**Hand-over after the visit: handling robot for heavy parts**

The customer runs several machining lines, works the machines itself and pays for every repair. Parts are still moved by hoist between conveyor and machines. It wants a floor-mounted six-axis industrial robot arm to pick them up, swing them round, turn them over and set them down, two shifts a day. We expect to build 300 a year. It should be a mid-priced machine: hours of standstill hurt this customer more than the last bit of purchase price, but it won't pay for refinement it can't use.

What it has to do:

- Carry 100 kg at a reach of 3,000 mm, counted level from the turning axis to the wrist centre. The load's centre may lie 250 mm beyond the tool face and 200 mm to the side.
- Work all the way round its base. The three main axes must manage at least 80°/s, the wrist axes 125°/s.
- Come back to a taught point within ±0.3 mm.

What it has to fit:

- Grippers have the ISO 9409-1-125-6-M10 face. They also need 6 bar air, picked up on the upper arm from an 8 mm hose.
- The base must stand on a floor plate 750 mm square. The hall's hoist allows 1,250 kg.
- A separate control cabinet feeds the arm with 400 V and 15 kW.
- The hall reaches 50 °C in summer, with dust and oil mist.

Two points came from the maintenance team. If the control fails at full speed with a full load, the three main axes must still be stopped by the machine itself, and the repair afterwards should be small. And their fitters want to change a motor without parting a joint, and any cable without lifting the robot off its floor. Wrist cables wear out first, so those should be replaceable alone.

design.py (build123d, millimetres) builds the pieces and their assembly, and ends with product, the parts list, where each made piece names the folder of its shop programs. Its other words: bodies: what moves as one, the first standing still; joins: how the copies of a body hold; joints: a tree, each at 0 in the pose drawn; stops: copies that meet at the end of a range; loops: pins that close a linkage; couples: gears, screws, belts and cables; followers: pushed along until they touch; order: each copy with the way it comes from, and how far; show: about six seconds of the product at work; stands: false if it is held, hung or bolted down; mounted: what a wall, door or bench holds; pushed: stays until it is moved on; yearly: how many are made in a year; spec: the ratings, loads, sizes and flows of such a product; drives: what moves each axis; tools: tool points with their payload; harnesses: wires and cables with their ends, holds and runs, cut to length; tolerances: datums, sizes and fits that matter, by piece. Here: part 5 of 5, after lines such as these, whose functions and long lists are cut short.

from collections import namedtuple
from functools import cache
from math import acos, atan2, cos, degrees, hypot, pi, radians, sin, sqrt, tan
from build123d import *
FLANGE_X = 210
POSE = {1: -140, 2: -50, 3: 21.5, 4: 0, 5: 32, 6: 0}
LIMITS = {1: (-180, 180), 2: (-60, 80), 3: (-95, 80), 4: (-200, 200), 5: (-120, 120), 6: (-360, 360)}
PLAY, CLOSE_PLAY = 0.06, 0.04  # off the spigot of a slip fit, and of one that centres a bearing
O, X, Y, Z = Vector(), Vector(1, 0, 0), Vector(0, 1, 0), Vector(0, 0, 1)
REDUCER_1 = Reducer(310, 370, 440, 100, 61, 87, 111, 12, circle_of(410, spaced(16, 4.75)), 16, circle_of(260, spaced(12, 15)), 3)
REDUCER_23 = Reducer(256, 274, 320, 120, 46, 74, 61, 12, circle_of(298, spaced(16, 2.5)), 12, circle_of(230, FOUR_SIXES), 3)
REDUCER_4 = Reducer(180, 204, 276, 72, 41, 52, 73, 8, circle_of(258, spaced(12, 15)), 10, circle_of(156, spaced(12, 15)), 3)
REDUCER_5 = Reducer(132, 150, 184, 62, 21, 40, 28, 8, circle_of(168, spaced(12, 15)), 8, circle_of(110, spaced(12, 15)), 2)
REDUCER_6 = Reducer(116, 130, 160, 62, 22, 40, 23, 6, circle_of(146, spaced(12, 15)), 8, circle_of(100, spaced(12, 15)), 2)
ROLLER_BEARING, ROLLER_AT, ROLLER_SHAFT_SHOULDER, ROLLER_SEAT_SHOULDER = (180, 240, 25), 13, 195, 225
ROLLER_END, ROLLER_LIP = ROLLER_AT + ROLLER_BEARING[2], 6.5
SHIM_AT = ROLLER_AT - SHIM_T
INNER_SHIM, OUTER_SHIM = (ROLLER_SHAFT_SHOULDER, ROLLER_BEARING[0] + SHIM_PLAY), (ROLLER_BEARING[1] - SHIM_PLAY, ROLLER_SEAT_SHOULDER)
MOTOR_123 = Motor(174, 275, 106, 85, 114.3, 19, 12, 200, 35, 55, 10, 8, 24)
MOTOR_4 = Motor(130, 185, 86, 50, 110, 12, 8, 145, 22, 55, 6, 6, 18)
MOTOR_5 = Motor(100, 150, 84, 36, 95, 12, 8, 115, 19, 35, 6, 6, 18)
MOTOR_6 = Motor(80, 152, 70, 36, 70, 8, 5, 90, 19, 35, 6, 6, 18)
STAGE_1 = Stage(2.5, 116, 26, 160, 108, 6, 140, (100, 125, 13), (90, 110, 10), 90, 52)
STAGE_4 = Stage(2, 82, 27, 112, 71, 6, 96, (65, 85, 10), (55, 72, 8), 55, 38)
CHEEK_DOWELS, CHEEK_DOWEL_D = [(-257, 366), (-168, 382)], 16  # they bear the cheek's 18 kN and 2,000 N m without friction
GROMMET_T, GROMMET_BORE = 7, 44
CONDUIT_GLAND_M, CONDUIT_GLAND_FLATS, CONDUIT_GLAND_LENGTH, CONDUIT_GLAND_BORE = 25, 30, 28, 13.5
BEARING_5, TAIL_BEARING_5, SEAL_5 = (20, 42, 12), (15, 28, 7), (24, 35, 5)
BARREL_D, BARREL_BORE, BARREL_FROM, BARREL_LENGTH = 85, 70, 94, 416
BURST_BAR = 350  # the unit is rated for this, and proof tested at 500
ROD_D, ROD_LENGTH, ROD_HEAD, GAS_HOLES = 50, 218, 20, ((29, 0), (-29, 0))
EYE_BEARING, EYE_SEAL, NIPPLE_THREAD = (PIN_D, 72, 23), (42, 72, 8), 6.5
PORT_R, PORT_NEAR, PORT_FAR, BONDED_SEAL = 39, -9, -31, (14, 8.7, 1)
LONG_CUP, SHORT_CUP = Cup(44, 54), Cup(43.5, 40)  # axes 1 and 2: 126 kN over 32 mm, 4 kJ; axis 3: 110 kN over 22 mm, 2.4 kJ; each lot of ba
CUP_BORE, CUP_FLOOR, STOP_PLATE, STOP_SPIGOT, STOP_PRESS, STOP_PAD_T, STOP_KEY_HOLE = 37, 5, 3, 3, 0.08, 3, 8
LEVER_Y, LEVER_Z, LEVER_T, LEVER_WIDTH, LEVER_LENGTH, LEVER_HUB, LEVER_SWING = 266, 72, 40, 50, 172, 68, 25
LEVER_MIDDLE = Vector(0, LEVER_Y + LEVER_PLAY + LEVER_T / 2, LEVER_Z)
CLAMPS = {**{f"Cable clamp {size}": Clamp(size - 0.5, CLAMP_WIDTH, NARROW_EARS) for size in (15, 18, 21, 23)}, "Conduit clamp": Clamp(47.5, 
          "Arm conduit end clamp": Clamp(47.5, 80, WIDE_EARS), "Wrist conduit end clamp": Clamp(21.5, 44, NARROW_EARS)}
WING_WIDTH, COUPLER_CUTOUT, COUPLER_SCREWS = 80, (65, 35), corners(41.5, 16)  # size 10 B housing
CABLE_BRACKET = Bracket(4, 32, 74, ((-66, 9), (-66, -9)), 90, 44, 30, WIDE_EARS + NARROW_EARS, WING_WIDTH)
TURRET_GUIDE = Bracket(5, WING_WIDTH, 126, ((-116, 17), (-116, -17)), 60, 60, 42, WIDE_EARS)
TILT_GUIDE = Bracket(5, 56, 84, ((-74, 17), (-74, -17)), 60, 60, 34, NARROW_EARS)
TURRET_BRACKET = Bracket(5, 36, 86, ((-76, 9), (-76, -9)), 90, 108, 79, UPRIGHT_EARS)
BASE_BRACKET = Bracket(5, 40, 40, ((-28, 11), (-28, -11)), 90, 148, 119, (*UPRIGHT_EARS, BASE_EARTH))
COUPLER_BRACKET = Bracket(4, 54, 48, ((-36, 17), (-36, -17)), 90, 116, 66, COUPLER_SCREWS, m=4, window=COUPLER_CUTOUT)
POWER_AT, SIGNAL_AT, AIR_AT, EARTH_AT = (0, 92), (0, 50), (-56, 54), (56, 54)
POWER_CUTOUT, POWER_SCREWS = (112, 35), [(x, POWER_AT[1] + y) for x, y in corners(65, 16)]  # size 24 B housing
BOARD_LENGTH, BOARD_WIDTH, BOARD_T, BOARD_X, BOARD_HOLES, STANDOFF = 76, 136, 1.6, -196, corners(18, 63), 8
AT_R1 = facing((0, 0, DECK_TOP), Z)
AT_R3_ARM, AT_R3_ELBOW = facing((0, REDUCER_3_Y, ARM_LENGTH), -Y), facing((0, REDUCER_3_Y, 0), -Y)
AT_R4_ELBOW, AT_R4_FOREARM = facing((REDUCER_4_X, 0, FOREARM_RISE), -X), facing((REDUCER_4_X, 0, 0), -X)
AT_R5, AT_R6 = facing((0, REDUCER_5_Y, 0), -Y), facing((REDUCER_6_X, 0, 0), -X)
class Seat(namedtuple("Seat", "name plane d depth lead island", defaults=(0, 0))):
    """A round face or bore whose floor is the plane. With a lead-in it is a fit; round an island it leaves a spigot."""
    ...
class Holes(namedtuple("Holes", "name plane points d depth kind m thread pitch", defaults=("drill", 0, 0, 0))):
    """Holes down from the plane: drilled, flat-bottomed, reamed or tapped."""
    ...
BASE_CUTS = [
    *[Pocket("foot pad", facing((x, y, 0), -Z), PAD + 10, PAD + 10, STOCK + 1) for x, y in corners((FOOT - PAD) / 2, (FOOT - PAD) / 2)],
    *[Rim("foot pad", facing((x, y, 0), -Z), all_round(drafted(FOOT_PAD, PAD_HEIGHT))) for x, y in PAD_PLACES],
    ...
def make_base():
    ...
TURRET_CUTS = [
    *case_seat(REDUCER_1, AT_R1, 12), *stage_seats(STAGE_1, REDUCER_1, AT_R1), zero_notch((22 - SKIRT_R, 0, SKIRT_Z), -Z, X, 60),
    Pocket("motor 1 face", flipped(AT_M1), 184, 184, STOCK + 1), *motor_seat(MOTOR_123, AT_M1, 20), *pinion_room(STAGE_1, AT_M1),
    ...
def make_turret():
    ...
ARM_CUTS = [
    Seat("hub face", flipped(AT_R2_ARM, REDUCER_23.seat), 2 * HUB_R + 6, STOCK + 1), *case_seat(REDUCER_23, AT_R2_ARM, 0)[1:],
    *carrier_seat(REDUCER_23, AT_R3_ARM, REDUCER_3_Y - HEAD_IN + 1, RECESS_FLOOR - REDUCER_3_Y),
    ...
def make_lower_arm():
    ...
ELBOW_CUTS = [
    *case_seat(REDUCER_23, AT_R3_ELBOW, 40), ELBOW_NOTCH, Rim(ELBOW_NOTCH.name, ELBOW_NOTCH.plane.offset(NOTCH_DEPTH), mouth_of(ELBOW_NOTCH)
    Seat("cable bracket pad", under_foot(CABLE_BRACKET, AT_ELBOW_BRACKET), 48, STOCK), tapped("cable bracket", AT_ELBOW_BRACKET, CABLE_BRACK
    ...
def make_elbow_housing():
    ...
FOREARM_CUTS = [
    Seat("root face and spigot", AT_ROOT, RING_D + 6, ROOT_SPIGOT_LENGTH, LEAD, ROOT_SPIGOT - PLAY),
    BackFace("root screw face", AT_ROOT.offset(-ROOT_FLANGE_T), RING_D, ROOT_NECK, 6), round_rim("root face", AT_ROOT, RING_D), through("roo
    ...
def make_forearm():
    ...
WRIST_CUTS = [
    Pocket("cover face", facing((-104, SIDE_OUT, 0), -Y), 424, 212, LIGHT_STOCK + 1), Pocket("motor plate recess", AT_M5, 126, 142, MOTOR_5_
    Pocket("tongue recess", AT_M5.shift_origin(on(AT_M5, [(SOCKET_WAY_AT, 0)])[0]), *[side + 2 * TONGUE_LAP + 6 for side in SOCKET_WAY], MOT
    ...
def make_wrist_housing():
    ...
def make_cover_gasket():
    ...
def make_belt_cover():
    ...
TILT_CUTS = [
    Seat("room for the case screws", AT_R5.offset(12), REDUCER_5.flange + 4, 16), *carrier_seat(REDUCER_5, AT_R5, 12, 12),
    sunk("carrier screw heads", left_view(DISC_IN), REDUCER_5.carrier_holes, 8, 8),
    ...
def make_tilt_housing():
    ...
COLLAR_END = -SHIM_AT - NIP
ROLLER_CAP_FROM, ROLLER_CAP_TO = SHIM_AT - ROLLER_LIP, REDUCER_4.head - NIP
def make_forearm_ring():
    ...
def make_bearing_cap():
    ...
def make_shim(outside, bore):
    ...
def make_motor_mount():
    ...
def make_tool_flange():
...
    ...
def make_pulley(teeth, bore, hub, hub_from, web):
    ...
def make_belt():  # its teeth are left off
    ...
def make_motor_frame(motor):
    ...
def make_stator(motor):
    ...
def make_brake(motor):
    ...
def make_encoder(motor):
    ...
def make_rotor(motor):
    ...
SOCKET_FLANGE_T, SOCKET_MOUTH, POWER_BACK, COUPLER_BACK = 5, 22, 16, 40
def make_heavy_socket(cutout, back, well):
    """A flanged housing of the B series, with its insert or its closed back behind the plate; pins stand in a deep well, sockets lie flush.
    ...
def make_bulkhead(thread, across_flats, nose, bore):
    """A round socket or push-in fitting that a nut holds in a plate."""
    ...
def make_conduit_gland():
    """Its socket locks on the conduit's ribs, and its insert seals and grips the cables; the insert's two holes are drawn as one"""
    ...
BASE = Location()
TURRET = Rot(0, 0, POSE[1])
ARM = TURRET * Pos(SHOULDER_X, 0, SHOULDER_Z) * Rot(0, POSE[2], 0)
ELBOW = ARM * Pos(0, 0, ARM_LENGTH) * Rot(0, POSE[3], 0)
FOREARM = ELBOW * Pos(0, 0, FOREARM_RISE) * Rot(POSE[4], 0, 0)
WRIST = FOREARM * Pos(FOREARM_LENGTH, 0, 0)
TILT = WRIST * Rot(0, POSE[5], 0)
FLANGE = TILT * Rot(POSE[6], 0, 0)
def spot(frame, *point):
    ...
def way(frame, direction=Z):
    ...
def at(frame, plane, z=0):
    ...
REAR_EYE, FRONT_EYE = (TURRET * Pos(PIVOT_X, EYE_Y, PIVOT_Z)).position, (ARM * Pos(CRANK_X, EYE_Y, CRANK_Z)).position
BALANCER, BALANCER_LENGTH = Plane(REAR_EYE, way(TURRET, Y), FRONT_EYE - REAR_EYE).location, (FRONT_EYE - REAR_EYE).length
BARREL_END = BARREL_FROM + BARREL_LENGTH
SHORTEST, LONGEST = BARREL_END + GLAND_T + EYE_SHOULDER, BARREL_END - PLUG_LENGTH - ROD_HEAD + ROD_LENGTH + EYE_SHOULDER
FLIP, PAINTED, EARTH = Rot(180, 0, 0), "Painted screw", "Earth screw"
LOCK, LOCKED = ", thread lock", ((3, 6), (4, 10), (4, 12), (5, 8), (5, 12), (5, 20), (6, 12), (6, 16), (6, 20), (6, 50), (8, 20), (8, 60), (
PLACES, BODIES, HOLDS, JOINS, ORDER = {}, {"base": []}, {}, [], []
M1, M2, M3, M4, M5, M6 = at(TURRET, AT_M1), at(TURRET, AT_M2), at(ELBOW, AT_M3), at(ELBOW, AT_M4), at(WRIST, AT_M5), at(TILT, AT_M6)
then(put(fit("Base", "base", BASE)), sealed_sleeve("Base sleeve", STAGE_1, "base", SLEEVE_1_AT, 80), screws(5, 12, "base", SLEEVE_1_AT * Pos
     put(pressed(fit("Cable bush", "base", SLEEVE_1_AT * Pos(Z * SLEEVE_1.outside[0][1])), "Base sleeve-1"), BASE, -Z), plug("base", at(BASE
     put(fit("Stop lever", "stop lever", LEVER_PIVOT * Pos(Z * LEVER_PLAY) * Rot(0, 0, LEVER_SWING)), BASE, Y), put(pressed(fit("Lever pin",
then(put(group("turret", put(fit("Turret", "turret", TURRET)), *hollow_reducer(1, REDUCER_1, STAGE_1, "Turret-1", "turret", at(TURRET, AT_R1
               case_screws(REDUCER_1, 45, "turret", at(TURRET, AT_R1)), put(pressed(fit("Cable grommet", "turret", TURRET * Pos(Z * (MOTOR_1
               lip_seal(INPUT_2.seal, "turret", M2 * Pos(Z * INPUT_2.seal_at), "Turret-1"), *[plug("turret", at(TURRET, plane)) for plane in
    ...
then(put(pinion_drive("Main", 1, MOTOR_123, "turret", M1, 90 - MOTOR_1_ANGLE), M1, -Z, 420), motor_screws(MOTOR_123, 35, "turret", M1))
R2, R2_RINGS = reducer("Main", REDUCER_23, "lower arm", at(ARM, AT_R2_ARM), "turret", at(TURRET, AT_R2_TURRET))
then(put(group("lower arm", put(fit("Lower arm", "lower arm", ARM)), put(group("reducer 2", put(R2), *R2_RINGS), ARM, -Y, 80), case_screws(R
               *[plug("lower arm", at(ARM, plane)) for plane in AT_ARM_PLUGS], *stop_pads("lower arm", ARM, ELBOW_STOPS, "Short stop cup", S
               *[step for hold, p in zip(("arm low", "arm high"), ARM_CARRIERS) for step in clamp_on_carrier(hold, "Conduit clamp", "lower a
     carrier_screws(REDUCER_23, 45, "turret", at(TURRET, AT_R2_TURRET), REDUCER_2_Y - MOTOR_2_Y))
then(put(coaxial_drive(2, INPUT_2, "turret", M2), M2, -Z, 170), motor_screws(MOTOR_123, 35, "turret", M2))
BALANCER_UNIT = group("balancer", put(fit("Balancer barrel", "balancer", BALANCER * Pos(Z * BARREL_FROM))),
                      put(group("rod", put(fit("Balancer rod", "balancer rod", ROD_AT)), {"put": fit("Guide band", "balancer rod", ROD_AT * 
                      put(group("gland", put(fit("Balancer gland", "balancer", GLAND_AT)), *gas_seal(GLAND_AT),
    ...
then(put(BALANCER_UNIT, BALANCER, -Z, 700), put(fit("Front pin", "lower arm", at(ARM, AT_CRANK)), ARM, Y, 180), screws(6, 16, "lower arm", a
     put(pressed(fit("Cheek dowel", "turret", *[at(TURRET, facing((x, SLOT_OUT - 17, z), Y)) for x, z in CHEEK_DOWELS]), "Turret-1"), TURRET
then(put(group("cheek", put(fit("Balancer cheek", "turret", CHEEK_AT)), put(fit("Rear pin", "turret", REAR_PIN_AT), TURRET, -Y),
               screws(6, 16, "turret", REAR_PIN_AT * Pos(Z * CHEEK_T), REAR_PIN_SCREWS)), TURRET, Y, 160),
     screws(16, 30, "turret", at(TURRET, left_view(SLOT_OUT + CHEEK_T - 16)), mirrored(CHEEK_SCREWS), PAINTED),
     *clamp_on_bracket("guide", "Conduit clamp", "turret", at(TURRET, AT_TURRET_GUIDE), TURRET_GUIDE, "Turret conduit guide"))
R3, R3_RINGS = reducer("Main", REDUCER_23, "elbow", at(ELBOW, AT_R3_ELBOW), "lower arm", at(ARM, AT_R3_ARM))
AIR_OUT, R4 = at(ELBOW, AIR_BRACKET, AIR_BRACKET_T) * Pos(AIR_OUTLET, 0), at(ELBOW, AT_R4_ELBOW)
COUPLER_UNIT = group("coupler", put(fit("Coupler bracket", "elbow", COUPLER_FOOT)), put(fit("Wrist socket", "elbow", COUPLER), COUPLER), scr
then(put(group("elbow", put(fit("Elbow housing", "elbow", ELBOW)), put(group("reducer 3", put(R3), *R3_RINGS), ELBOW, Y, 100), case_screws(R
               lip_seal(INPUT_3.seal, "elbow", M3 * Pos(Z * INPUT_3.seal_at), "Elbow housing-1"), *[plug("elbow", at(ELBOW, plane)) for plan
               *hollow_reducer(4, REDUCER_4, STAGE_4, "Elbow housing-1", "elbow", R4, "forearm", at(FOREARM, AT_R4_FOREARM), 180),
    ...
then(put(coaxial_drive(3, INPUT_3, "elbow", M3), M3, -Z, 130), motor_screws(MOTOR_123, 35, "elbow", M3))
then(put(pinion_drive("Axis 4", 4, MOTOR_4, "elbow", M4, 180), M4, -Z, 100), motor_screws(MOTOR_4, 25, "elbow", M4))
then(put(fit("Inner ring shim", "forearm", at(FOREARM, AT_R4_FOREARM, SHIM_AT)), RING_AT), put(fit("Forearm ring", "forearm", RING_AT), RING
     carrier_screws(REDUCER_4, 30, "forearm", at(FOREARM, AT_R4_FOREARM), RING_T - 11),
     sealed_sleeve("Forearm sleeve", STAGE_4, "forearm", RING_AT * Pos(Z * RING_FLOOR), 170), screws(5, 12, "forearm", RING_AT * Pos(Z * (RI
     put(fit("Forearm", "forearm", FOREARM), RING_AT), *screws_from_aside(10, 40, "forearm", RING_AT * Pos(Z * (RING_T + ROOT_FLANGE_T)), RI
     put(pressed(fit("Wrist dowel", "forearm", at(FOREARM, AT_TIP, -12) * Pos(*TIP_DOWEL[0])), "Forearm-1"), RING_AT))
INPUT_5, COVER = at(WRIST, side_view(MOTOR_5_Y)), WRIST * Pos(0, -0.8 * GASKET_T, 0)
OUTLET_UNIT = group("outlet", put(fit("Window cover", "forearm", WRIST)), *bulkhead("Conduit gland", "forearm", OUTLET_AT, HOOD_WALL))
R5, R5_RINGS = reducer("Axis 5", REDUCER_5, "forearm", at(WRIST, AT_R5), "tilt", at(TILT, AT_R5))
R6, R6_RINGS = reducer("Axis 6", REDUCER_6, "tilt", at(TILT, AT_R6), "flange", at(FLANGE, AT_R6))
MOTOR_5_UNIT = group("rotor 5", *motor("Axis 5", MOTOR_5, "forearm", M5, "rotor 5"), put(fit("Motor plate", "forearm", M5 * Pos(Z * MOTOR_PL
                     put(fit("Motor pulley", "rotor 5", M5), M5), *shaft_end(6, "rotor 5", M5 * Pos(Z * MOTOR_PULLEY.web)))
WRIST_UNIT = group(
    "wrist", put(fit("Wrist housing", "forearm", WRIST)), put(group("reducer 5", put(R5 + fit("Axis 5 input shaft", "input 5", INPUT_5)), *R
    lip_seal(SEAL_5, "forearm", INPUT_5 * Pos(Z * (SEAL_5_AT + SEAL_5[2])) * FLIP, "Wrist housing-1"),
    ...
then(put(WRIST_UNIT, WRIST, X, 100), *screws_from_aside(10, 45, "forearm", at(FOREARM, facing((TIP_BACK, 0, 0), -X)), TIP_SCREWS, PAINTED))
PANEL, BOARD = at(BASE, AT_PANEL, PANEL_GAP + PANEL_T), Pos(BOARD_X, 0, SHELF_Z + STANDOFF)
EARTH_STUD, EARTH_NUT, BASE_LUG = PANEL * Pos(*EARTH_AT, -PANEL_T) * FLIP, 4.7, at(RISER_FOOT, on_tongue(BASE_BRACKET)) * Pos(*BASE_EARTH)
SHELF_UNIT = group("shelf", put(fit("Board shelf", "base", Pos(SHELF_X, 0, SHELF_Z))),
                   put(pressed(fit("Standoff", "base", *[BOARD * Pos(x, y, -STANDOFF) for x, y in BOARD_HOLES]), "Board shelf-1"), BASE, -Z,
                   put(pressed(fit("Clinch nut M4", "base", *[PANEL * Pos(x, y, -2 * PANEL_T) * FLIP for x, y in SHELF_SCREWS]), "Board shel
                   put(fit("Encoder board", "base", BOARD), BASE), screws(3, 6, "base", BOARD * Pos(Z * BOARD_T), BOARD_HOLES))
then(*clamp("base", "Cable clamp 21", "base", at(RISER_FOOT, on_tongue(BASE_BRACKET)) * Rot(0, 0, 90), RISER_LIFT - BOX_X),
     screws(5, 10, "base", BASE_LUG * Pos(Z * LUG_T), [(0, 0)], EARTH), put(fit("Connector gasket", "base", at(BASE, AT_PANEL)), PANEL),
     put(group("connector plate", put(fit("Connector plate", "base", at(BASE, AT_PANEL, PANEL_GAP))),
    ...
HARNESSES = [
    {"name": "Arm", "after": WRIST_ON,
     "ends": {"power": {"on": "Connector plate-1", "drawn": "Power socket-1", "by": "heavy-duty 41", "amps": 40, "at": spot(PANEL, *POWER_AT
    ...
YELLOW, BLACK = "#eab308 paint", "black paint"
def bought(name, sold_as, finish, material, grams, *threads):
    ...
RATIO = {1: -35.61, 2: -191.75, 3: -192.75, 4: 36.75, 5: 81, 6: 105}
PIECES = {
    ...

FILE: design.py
    **{name: {"bought": "ISO4762 " + name.removesuffix(LOCK).split()[-1], "finish": YELLOW if name.startswith(PAINTED) else "zinc steel" if name.startswith(EARTH) else "blackened steel"}
       for name in PLACES if name.startswith(("Screw", PAINTED, EARTH))},
    **{name: {"bought": "ORING " + name.split()[1]} for name in PLACES if name.startswith("O-ring")},
    **bought("O-ring 65x3", "O-ring 65 x 3, FKM 90 Shore A, proof against rapid gas decompression", "black rubber", "rubber FKM", 3),
    **{name: {"bought": "radial shaft seal DIN 3760 A " + name.split()[2], "finish": "black rubber", "material": "rubber FKM"} for name in PLACES if name.startswith("Lip seal")}}


def copies(name, piece):
    return [place * piece for place in PLACES[name]]


if __name__ == "__main__":
    assembly = Compound(children=[
        *copies("Base", make_base()),  # Base
        *copies("Base sleeve", make_base_sleeve()),  # Base sleeve
        *copies("Grease plug M12", make_plug(12)),  # Grease plug M12
        *copies("Conduit carrier", make_conduit_carrier()),  # Conduit carrier
        *copies("Turret", make_turret()),  # Turret
        *copies("Axis 1 reducer case", make_reducer_case(REDUCER_1)),  # Axis 1 reducer case
        *copies("Axis 1 reducer carrier", make_reducer_carrier(REDUCER_1)),  # Axis 1 reducer carrier
        *copies("Axis 1 reducer bearing", make_main_bearing(REDUCER_1)),  # Axis 1 reducer bearing
        *copies("Axis 1 input hub", make_input_hub(STAGE_1)),  # Axis 1 input hub
        *copies("Gear bearing 1 inner ring", make_inner_ring(STAGE_1.bearing)),  # Gear bearing 1 inner ring
        *copies("Gear bearing 1 outer ring", make_outer_ring(STAGE_1.bearing)),  # Gear bearing 1 outer ring
        *copies("Centre gear 1", make_centre_gear(STAGE_1)),  # Centre gear 1
        *copies("Long stop cup", make_stop_cup(LONG_CUP)),  # Long stop cup
        *copies("Short stop cup", make_stop_cup(SHORT_CUP)),  # Short stop cup
        *copies("Stop pad plate", make_pad_plate()),  # Stop pad plate
        *copies("Stop pad", make_ring(LONG_CUP.d - 1, STOP_KEY_HOLE, STOP_PAD_T)),  # Stop pad
        *copies("Stop lever", make_stop_lever()),  # Stop lever
        *copies("Lever pin", make_lever_pin()),  # Lever pin
        *copies("Cable bracket", make_bracket(CABLE_BRACKET)),  # Cable bracket
        *copies("Base cable bracket", make_bracket(BASE_BRACKET)),  # Base cable bracket
        *copies("Coupler bracket", make_bracket(COUPLER_BRACKET)),  # Coupler bracket
        *copies("Turret cable bracket", make_bracket(TURRET_BRACKET)),  # Turret cable bracket
        *copies("Cable clamp 15", make_clamp(CLAMPS["Cable clamp 15"])),  # Cable clamp 15
        *copies("Cable clamp 21", make_clamp(CLAMPS["Cable clamp 21"])),  # Cable clamp 21
        *copies("Cable clamp 23", make_clamp(CLAMPS["Cable clamp 23"])),  # Cable clamp 23
        *copies("Cable clamp 18", make_clamp(CLAMPS["Cable clamp 18"])),  # Cable clamp 18
        *copies("Conduit clamp", make_clamp(CLAMPS["Conduit clamp"])),  # Conduit clamp
        *copies("Arm conduit end clamp", make_clamp(CLAMPS["Arm conduit end clamp"])),  # Arm conduit end clamp
        *copies("Wrist conduit end clamp", make_clamp(CLAMPS["Wrist conduit end clamp"])),  # Wrist conduit end clamp
        *copies("Cable bush", make_cable_bush()),  # Cable bush
        *copies("Cable grommet", make_ring(STAGE_1.sleeve + 4.6, GROMMET_BORE, GROMMET_T)),  # Cable grommet
        *copies("Main motor frame", make_motor_frame(MOTOR_123)),  # Main motor frame
        *copies("Main motor stator", make_stator(MOTOR_123)),  # Main motor stator
        *copies("Main motor brake", make_brake(MOTOR_123)),  # Main motor brake
        *copies("Main motor encoder", make_encoder(MOTOR_123)),  # Main motor encoder
        *copies("Main motor rotor", make_rotor(MOTOR_123)),  # Main motor rotor
        *copies("Pinion 1", make_pinion(STAGE_1, MOTOR_123)),  # Pinion 1
        *copies("End washer M8", make_ring(*END_WASHER[8])),  # End washer M8
        *copies("Main reducer case", make_reducer_case(REDUCER_23)),  # Main reducer case
        *copies("Main reducer carrier", make_reducer_carrier(REDUCER_23)),  # Main reducer carrier
        *copies("Main reducer bearing", make_main_bearing(REDUCER_23)),  # Main reducer bearing
        *copies("Lower arm", make_lower_arm()),  # Lower arm
        *copies("Axis 2 input gear", make_input_gear(INPUT_2, MOTOR_123)),  # Axis 2 input gear
        *copies("Balancer barrel", make_barrel()),  # Balancer barrel
        *copies("Balancer rod", make_rod()),  # Balancer rod
        *copies("Balancer gland", make_gland()),  # Balancer gland
        *copies("Rod seal", make_ring(ROD_SEAL_D, ROD_D - 1.2, ROD_SEAL_WIDTH - 0.3)),  # Rod seal
        *copies("Rod wiper", make_ring(ROD_SEAL_D, ROD_D - 1.2, WIPER_WIDTH - 1)),  # Rod wiper
        *copies("Guide band", make_ring(BARREL_BORE - PLAY, GUIDE_BAND_BORE, GUIDE_BAND_WIDTH - 0.2)),  # Guide band
        *copies("Balancer eye", make_eye()),  # Balancer eye
        *copies("Eye bearing inner ring", make_inner_ring(EYE_BEARING)),  # Eye bearing inner ring
        *copies("Eye bearing outer ring", make_outer_ring(EYE_BEARING)),  # Eye bearing outer ring
        *copies("Circlip", make_circlip()),  # Circlip
        *copies("Lip seal 42x72x8", make_lip_seal(*EYE_SEAL)),  # Lip seal 42x72x8
        *copies("Grease nipple", make_nipple()),  # Grease nipple
        *copies("Back-up ring", make_ring(BARREL_BORE, PLUG_GROOVE_D, BACKUP_T)),  # Back-up ring
        *copies("Balancer spacer", make_spacer()),  # Balancer spacer
        *copies("Grease plug M8", make_plug(8)),  # Grease plug M8
        *copies("Balancer cap", make_cap()),  # Balancer cap
        *copies("Bonded seal", make_ring(*BONDED_SEAL)),  # Bonded seal
        *copies("Charging valve", make_gas_fitting(9, 16)),  # Charging valve
        *copies("Burst plug", make_gas_fitting(10, 8)),  # Burst plug
        *copies("Pressure gauge", make_gas_fitting(23, 18)),  # Pressure gauge
        *copies("Front pin", make_front_pin()),  # Front pin
        *copies("Cheek dowel", make_dowel(CHEEK_DOWEL_D, 40)),  # Cheek dowel
        *copies("Balancer cheek", make_cheek()),  # Balancer cheek
        *copies("Rear pin", make_rear_pin()),  # Rear pin
        *copies("Turret conduit guide", make_bracket(TURRET_GUIDE)),  # Turret conduit guide
        *copies("Elbow housing", make_elbow_housing()),  # Elbow housing
        *copies("Axis 4 reducer case", make_reducer_case(REDUCER_4)),  # Axis 4 reducer case
        *copies("Axis 4 reducer carrier", make_reducer_carrier(REDUCER_4)),  # Axis 4 reducer carrier
        *copies("Roller bearing inner ring", make_inner_ring(ROLLER_BEARING)),  # Roller bearing inner ring
        *copies("Roller bearing outer ring", make_outer_ring(ROLLER_BEARING)),  # Roller bearing outer ring
        *copies("Bearing cap", make_bearing_cap()),  # Bearing cap
        *copies("Outer ring shim", make_shim(*OUTER_SHIM)),  # Outer ring shim
        *copies("Inner ring shim", make_shim(*INNER_SHIM)),  # Inner ring shim
        *copies("Axis 4 input hub", make_input_hub(STAGE_4)),  # Axis 4 input hub
        *copies("Gear bearing 4 inner ring", make_inner_ring(STAGE_4.bearing)),  # Gear bearing 4 inner ring
        *copies("Gear bearing 4 outer ring", make_outer_ring(STAGE_4.bearing)),  # Gear bearing 4 outer ring
        *copies("Centre gear 4", make_centre_gear(STAGE_4)),  # Centre gear 4
        *copies("Air bracket", make_air_bracket()),  # Air bracket
        *copies("Air fitting", make_bulkhead(14, 17, 14, 8)),  # Air fitting
        *copies("Air fitting nut", make_nut(14, 17, 4)),  # Air fitting nut
        *copies("Axis 3 input gear", make_input_gear(INPUT_3, MOTOR_123)),  # Axis 3 input gear
        *copies("Axis 4 motor frame", make_motor_frame(MOTOR_4)),  # Axis 4 motor frame
        *copies("Axis 4 motor stator", make_stator(MOTOR_4)),  # Axis 4 motor stator
        *copies("Axis 4 motor brake", make_brake(MOTOR_4)),  # Axis 4 motor brake
        *copies("Axis 4 motor encoder", make_encoder(MOTOR_4)),  # Axis 4 motor encoder
        *copies("Axis 4 motor rotor", make_rotor(MOTOR_4)),  # Axis 4 motor rotor
        *copies("Pinion 4", make_pinion(STAGE_4, MOTOR_4)),  # Pinion 4
        *copies("End washer M6", make_ring(*END_WASHER[6])),  # End washer M6
        *copies("Forearm ring", make_forearm_ring()),  # Forearm ring
        *copies("Forearm sleeve", make_forearm_sleeve()),  # Forearm sleeve
        *copies("Forearm", make_forearm()),  # Forearm
        *copies("Wrist dowel", make_dowel(10, 24)),  # Wrist dowel
        *copies("Axis 5 reducer case", make_reducer_case(REDUCER_5)),  # Axis 5 reducer case
        *copies("Axis 5 reducer carrier", make_reducer_carrier(REDUCER_5)),  # Axis 5 reducer carrier
        *copies("Axis 5 reducer bearing", make_main_bearing(REDUCER_5)),  # Axis 5 reducer bearing
        *copies("Axis 6 reducer case", make_reducer_case(REDUCER_6)),  # Axis 6 reducer case
        *copies("Axis 6 reducer carrier", make_reducer_carrier(REDUCER_6)),  # Axis 6 reducer carrier
        *copies("Axis 6 reducer bearing", make_main_bearing(REDUCER_6)),  # Axis 6 reducer bearing
        *copies("Axis 5 motor frame", make_motor_frame(MOTOR_5)),  # Axis 5 motor frame
        *copies("Axis 5 motor stator", make_stator(MOTOR_5)),  # Axis 5 motor stator
        *copies("Axis 5 motor brake", make_brake(MOTOR_5)),  # Axis 5 motor brake
        *copies("Axis 5 motor encoder", make_encoder(MOTOR_5)),  # Axis 5 motor encoder
        *copies("Axis 5 motor rotor", make_rotor(MOTOR_5)),  # Axis 5 motor rotor
        *copies("Motor plate", make_motor_plate()),  # Motor plate
        *copies("Motor pulley", make_pulley(*MOTOR_PULLEY)),  # Motor pulley
        *copies("Wrist housing", make_wrist_housing()),  # Wrist housing
        *copies("Axis 5 input shaft", make_input_shaft()),  # Axis 5 input shaft
        *copies("Input bearing inner ring", make_inner_ring(BEARING_5)),  # Input bearing inner ring
        *copies("Input bearing outer ring", make_outer_ring(BEARING_5)),  # Input bearing outer ring
        *copies("Pulley key", make_pulley_key()),  # Pulley key
        *copies("Reducer pulley", make_pulley(*REDUCER_PULLEY)),  # Reducer pulley
        *copies("Pulley spacer", make_ring(*PULLEY_SPACER)),  # Pulley spacer
        *copies("Tail bearing inner ring", make_inner_ring(TAIL_BEARING_5)),  # Tail bearing inner ring
        *copies("Tail bearing outer ring", make_outer_ring(TAIL_BEARING_5)),  # Tail bearing outer ring
        *copies("Bearing retainer", make_retainer()),  # Bearing retainer
        *copies("Belt", make_belt()),  # Belt
        *copies("Cover gasket", make_cover_gasket()),  # Cover gasket
        *copies("Belt cover", make_belt_cover()),  # Belt cover
        *copies("Tilt housing", make_tilt_housing()),  # Tilt housing
        *copies("Motor mount", make_motor_mount()),  # Motor mount
        *copies("Axis 6 motor frame", make_motor_frame(MOTOR_6)),  # Axis 6 motor frame
        *copies("Axis 6 motor stator", make_stator(MOTOR_6)),  # Axis 6 motor stator
        *copies("Axis 6 motor brake", make_brake(MOTOR_6)),  # Axis 6 motor brake
        *copies("Axis 6 motor encoder", make_encoder(MOTOR_6)),  # Axis 6 motor encoder
        *copies("Axis 6 motor rotor", make_rotor(MOTOR_6)),  # Axis 6 motor rotor
        *copies("Axis 6 input gear", make_input_gear(INPUT_6, MOTOR_6)),  # Axis 6 input gear
        *copies("Tool flange", make_tool_flange()),  # Tool flange
        *copies("Tilt conduit guide", make_bracket(TILT_GUIDE)),  # Tilt conduit guide
        *copies("Window cover", make_window_cover()),  # Window cover
        *copies("Window gasket", make_window_gasket()),  # Window gasket
        *copies("Conduit gland", make_conduit_gland()),  # Conduit gland
        *copies("Conduit gland nut", make_nut(CONDUIT_GLAND_M, CONDUIT_GLAND_FLATS, 4)),  # Conduit gland nut
        *copies("Connector plate", make_connector_plate()),  # Connector plate
        *copies("Connector gasket", make_panel_gasket()),  # Connector gasket
        *copies("Board shelf", make_board_shelf()),  # Board shelf
        *copies("Standoff", make_ring(STANDOFF_D, 3, STANDOFF)),  # Standoff
        *copies("Clinch nut M4", make_clinch_nut(4)),  # Clinch nut M4
        *copies("Clinch nut M5", make_clinch_nut(5)),  # Clinch nut M5
        *copies("Encoder board", make_board()),  # Encoder board
        *copies("Power socket", make_heavy_socket(POWER_CUTOUT, POWER_BACK, 14)),  # Power socket
        *copies("Wrist socket", make_heavy_socket(COUPLER_CUTOUT, COUPLER_BACK, 1)),  # Wrist socket
        *copies("Signal socket", make_bulkhead(20, 25, 23, 18)),  # Signal socket
        *copies("Signal socket nut", make_nut(20, 24, 4)),  # Signal socket nut
        *copies("Earth nut", make_nut(5, 8, EARTH_NUT)),  # Earth nut
        *copies("Floor plate", make_floor_plate()),  # Floor plate
        *copies("O-ring 87x2", make_o_ring(87, 2)),  # O-ring 87x2
        *copies("O-ring 365x3", make_o_ring(365, 3)),  # O-ring 365x3
        *copies("O-ring 222x3", make_o_ring(222, 3)),  # O-ring 222x3
        *copies("Lip seal 90x110x10", make_lip_seal(90, 110, 10)),  # Lip seal 90x110x10
        *copies("Lip seal 58x80x10", make_lip_seal(58, 80, 10)),  # Lip seal 58x80x10
        *copies("O-ring 116x2", make_o_ring(116, 2)),  # O-ring 116x2
        *copies("O-ring 269x3", make_o_ring(269, 3)),  # O-ring 269x3
        *copies("O-ring 200x3", make_o_ring(200, 3)),  # O-ring 200x3
        *copies("O-ring 65x3", make_o_ring(*GAS_RING)),  # O-ring 65x3
        *copies("O-ring 199x3", make_o_ring(199, 3)),  # O-ring 199x3
        *copies("O-ring 130x3", make_o_ring(130, 3)),  # O-ring 130x3
        *copies("Lip seal 55x72x8", make_lip_seal(55, 72, 8)),  # Lip seal 55x72x8
        *copies("O-ring 112x2", make_o_ring(112, 2)),  # O-ring 112x2
        *copies("O-ring 52x2", make_o_ring(52, 2)),  # O-ring 52x2
        *copies("O-ring 146x2", make_o_ring(146, 2)),  # O-ring 146x2
        *copies("O-ring 90x2", make_o_ring(90, 2)),  # O-ring 90x2
        *copies("O-ring 126x2", make_o_ring(126, 2)),  # O-ring 126x2
        *copies("O-ring 80x2", make_o_ring(80, 2)),  # O-ring 80x2
        *copies("Lip seal 24x35x5", make_lip_seal(24, 35, 5)),  # Lip seal 24x35x5
        *copies("Lip seal 30x42x7", make_lip_seal(30, 42, 7)),  # Lip seal 30x42x7
        *copies("O-ring 72x2", make_o_ring(72, 2)),  # O-ring 72x2
        *copies("Screw M5x12, thread lock", make_screw(5, 12)),  # Screw M5x12, thread lock
        *copies("Screw M6x12, thread lock", make_screw(6, 12)),  # Screw M6x12, thread lock
        *copies("Screw M6x20, thread lock", make_screw(6, 20)),  # Screw M6x20, thread lock
        *copies("Screw M12x45", make_screw(12, 45)),  # Screw M12x45
        *copies("Screw M16x60", make_screw(16, 60)),  # Screw M16x60
        *copies("Screw M8x20, thread lock", make_screw(8, 20)),  # Screw M8x20, thread lock
        *copies("Screw M12x35", make_screw(12, 35)),  # Screw M12x35
        *copies("Screw M8x100, thread lock", make_screw(8, 100)),  # Screw M8x100, thread lock

        *copies("Screw M6x16, thread lock", make_screw(6, 16)),  # Screw M6x16, thread lock
        *copies("Painted screw M16x30, thread lock", make_screw(16, 30)),  # Painted screw M16x30, thread lock
        *copies("Painted screw M10x40", make_screw(10, 40)),  # Painted screw M10x40
        *copies("Painted screw M8x60, thread lock", make_screw(8, 60)),  # Painted screw M8x60, thread lock
        *copies("Painted screw M12x45", make_screw(12, 45)),  # Painted screw M12x45
        *copies("Screw M8x60, thread lock", make_screw(8, 60)),  # Screw M8x60, thread lock
        *copies("Screw M8x25", make_screw(8, 25)),  # Screw M8x25
        *copies("Screw M10x30", make_screw(10, 30)),  # Screw M10x30
        *copies("Screw M8x35", make_screw(8, 35)),  # Screw M8x35
        *copies("Screw M5x20, thread lock", make_screw(5, 20)),  # Screw M5x20, thread lock
        *copies("Screw M6x50, thread lock", make_screw(6, 50)),  # Screw M6x50, thread lock
        *copies("Painted screw M6x60", make_screw(6, 60)),  # Painted screw M6x60
        *copies("Painted screw M10x45", make_screw(10, 45)),  # Painted screw M10x45
        *copies("Screw M3x6, thread lock", make_screw(3, 6)),  # Screw M3x6, thread lock
        *copies("Screw M4x10, thread lock", make_screw(4, 10)),  # Screw M4x10, thread lock
        *copies("Screw M4x12, thread lock", make_screw(4, 12)),  # Screw M4x12, thread lock
        *copies("Earth screw M5x16", make_screw(5, 16)),  # Earth screw M5x16
        *copies("Earth screw M5x10", make_screw(5, 10)),  # Earth screw M5x10
        *copies("Screw M5x8, thread lock", make_screw(5, 8)),  # Screw M5x8, thread lock
    ])


def hinge(name, parent, child, frame, axis, **more):
    return {"name": name, "type": "hinge", "on": parent, "moves": child, "at": spot(frame, O), "axis": axis, **more}


def axis_joint(n, parent, child, frame, axis):
    return hinge(f"axis {n}", parent, child, frame, axis, range=[limit - POSE[n] for limit in LIMITS[n]])


def geared(follower, n, *between):
    return {"follows": follower, "drive": f"axis {n}", "ratio": RATIO[n], "between": list(between), "unit": True}


def drive(n, motor_name, copy, rated, peak, speed):
    return {"joint": f"axis {n}", "by": [f"{motor_name} motor stator-{copy}", f"{motor_name} motor rotor-{copy}"], "rated": rated, "peak": peak, "speed": speed, "brake": True}


def move(seconds, *angles):
    return {"move": {f"axis {n}": angle - POSE[n] for n, angle in enumerate(angles, 1)}, "seconds": seconds}


def fits(cuts):
    """The bands of a piece's pilots, spigots, bearing seats and dowel holes."""
    seats = [{"at": spot(f.plane.location, 0, 0, min(4, f.depth / 2)), "d": f.island or f.d, "size": "h7" if f.island else "H7"}
             for f in cuts if isinstance(f, Seat) and f.lead and "seal" not in f.name]
    pins = [{"at": spot(f.plane.location, *p, -6), "d": f.d, "size": "H7"} for f in cuts if isinstance(f, Holes) and f.kind == "ream" for p in f.points]
    return {"features": seats + pins}


def clamp_bands(d, joint, shim):
    """The bands of a piece that clamps a bearing's ring: its bore, and the shim's face from the joint face, each given as (radius, z)."""
    return {"datums": [[joint[0], 0, joint[1]]], "features": [{"at": [0, 0, (joint[1] + shim[1]) / 2], "d": d, "size": "H7"}, {"at": [shim[0], 0, shim[1]], "place": 0.05}]}


TOLERANCES = {"Base": fits(BASE_CUTS), "Turret": fits(TURRET_CUTS), "Balancer cheek": fits(CHEEK_CUTS), "Lower arm": fits(ARM_CUTS), "Elbow housing": fits(ELBOW_CUTS),
              "Forearm": fits(FOREARM_CUTS), "Wrist housing": fits(WRIST_CUTS), "Tilt housing": fits(TILT_CUTS),
              "Bearing cap": clamp_bands(ROLLER_BEARING[1], (REDUCER_4.flange / 2 - 3, ROLLER_CAP_TO), (sum(OUTER_SHIM) / 4, SHIM_AT)),
              "Forearm ring": clamp_bands(REDUCER_4.carrier, (REDUCER_4.carrier / 2 - 3, 0), (sum(INNER_SHIM) / 4, COLLAR_END)),
              "Balancer eye": fits(EYE_CUTS), "Balancer cap": fits(CAP_EYE_CUTS),
              "together": [["Turret", "Balancer cheek"], ["Forearm", "Wrist housing"]]}
UP, ACROSS, ROLL, BEND, TWIST = way(BASE), way(TURRET, Y), way(FOREARM, X), way(WRIST, Y), way(TILT, X)
product = {
    "name": "Six-axis industrial robot arm, 100 kg, 3000 mm reach",
    "yearly": 300,
    "pieces": PIECES,
    "bodies": BODIES,
    "joins": JOINS,
    # the ranges of axes 1 to 6 are the controller's; axes 1 to 3 meet their pads one degree beyond them
    "joints": [
        axis_joint(1, "base", "turret", at(BASE, AT_R1, 50), UP), axis_joint(2, "turret", "lower arm", ARM, ACROSS), axis_joint(3, "lower arm", "elbow", at(ELBOW, AT_R3_ELBOW, 60), ACROSS),
        axis_joint(4, "elbow", "forearm", at(ELBOW, AT_R4_ELBOW, (ROLLER_AT + ROLLER_END) / 2), ROLL), axis_joint(5, "forearm", "tilt", at(WRIST, AT_R5, 30), BEND), axis_joint(6, "tilt", "flange", at(TILT, AT_R6, 30), TWIST),
        hinge("centre gear 1", "turret", "centre gear 1", at(BASE, AT_R1, 140), UP), hinge("rotor 1", "turret", "rotor 1", M1, UP),
        hinge("rotor 2", "turret", "rotor 2", M2, ACROSS), hinge("rotor 3", "elbow", "rotor 3", M3, ACROSS),
        hinge("centre gear 4", "elbow", "centre gear 4", at(ELBOW, AT_R4_ELBOW, 112), ROLL), hinge("rotor 4", "elbow", "rotor 4", M4, ROLL),
        hinge("input 5", "forearm", "input 5", INPUT_5, BEND), hinge("rotor 5", "forearm", "rotor 5", M5, BEND), hinge("rotor 6", "tilt", "rotor 6", M6, TWIST),
        hinge("stop lever", "base", "stop lever", Pos(LEVER_MIDDLE), way(BASE, Y), range=[-2 * LEVER_SWING, 0]),
        hinge("balancer swing", "turret", "balancer", BALANCER, ACROSS, range=[-2, 24]),
        {"name": "balancer stroke", "type": "slide", "on": "balancer", "moves": "balancer rod", "at": spot(BALANCER, 0, 0, BARREL_END), "axis": way(BALANCER),
         "range": [SHORTEST - BALANCER_LENGTH, LONGEST - BALANCER_LENGTH]}],
    "stops": [{"joint": "stop lever", "at": angle, "between": ["Stop lever-1", f"Stop pad-{k}"]} for k, angle in ((1, 0), (2, -2 * LEVER_SWING))],
    "followers": [{"joint": "stop lever", "between": ["Stop lever-1", "Turret-1"], "pushed": True}],
    "loops": [{"between": ["balancer rod", "lower arm"], "at": list(FRONT_EYE), "axis": ACROSS}],
    "couples": [
        geared("centre gear 1", 1, "Axis 1 input hub-1", "Axis 1 reducer carrier-1"),
        {"follows": "rotor 1", "drive": "centre gear 1", "ratio": -STAGE_1.wheel / STAGE_1.pinion, "between": ["Pinion 1-1", "Centre gear 1-1"]},
        geared("rotor 2", 2, "Axis 2 input gear-1", "Main reducer case-1"), geared("rotor 3", 3, "Axis 3 input gear-1", "Main reducer carrier-2"),
        geared("centre gear 4", 4, "Axis 4 input hub-1", "Axis 4 reducer carrier-1"),
        {"follows": "rotor 4", "drive": "centre gear 4", "ratio": -STAGE_4.wheel / STAGE_4.pinion, "between": ["Pinion 4-1", "Centre gear 4-1"]},
        geared("input 5", 5, "Axis 5 input shaft-1", "Axis 5 reducer carrier-1"),
        {"follows": "rotor 5", "drive": "input 5", "between": ["Motor pulley-1", "Reducer pulley-1"], "belt": "Belt-1"},
        geared("rotor 6", 6, "Axis 6 input gear-1", "Axis 6 reducer carrier-1")],
    # motor torque x ratio x 0.85, or the reducer's rating where that is less, rounded down; of the 8,450 N m on axis 2 at full stretch, the balancer takes 4,900
    "drives": [drive(1, "Main", 1, 3130, 7840, 100), drive(2, "Main", 2, 4620, 12250, 90), drive(3, "Main", 3, 4500, 12250, 100),
               drive(4, "Axis 4", 1, 700, 2100, 150), drive(5, "Axis 5", 1, 620, 1800, 140), drive(6, "Axis 6", 1, 355, 1020, 210)],
    "tools": [{"on": "Tool flange-1", "at": spot(FLANGE, FLANGE_X, 0, 0), "payload_kg": 100}],
    "harnesses": HARNESSES,
    "order": ORDER,
    "tolerances": TOLERANCES,
    "show": [move(1.4, -150, 35, -5, 0, 60, 0), move(0.7, -150, 48, -3, 0, 45, 90), move(0.9, -150, 10, -10, 0, 90, 90), move(1.9, 35, 0, -30, 110, 70, -90),
             move(1.1, 35, 40, 5, 0, 45, -180), move(2, *POSE.values())],
    "stands": False,
    "mounted": ["Base-1"],
    "spec": {"grams": 1_100_000,
             "volts": 400, "watts": 15000,  # the cabinet's supply; the motors' ratings add up to 34 kW
             "loads": [{"in": "Balancer barrel-1", "bar": BURST_BAR}],
             "flows": [{"of": "air", "bar": 6, "in": spot(PANEL, *AIR_AT, 18), "out": spot(AIR_OUT, 0, 0, -12), "bore": 5}],
             "mates": [["Tool flange-1", "PCD 125"]]},
}
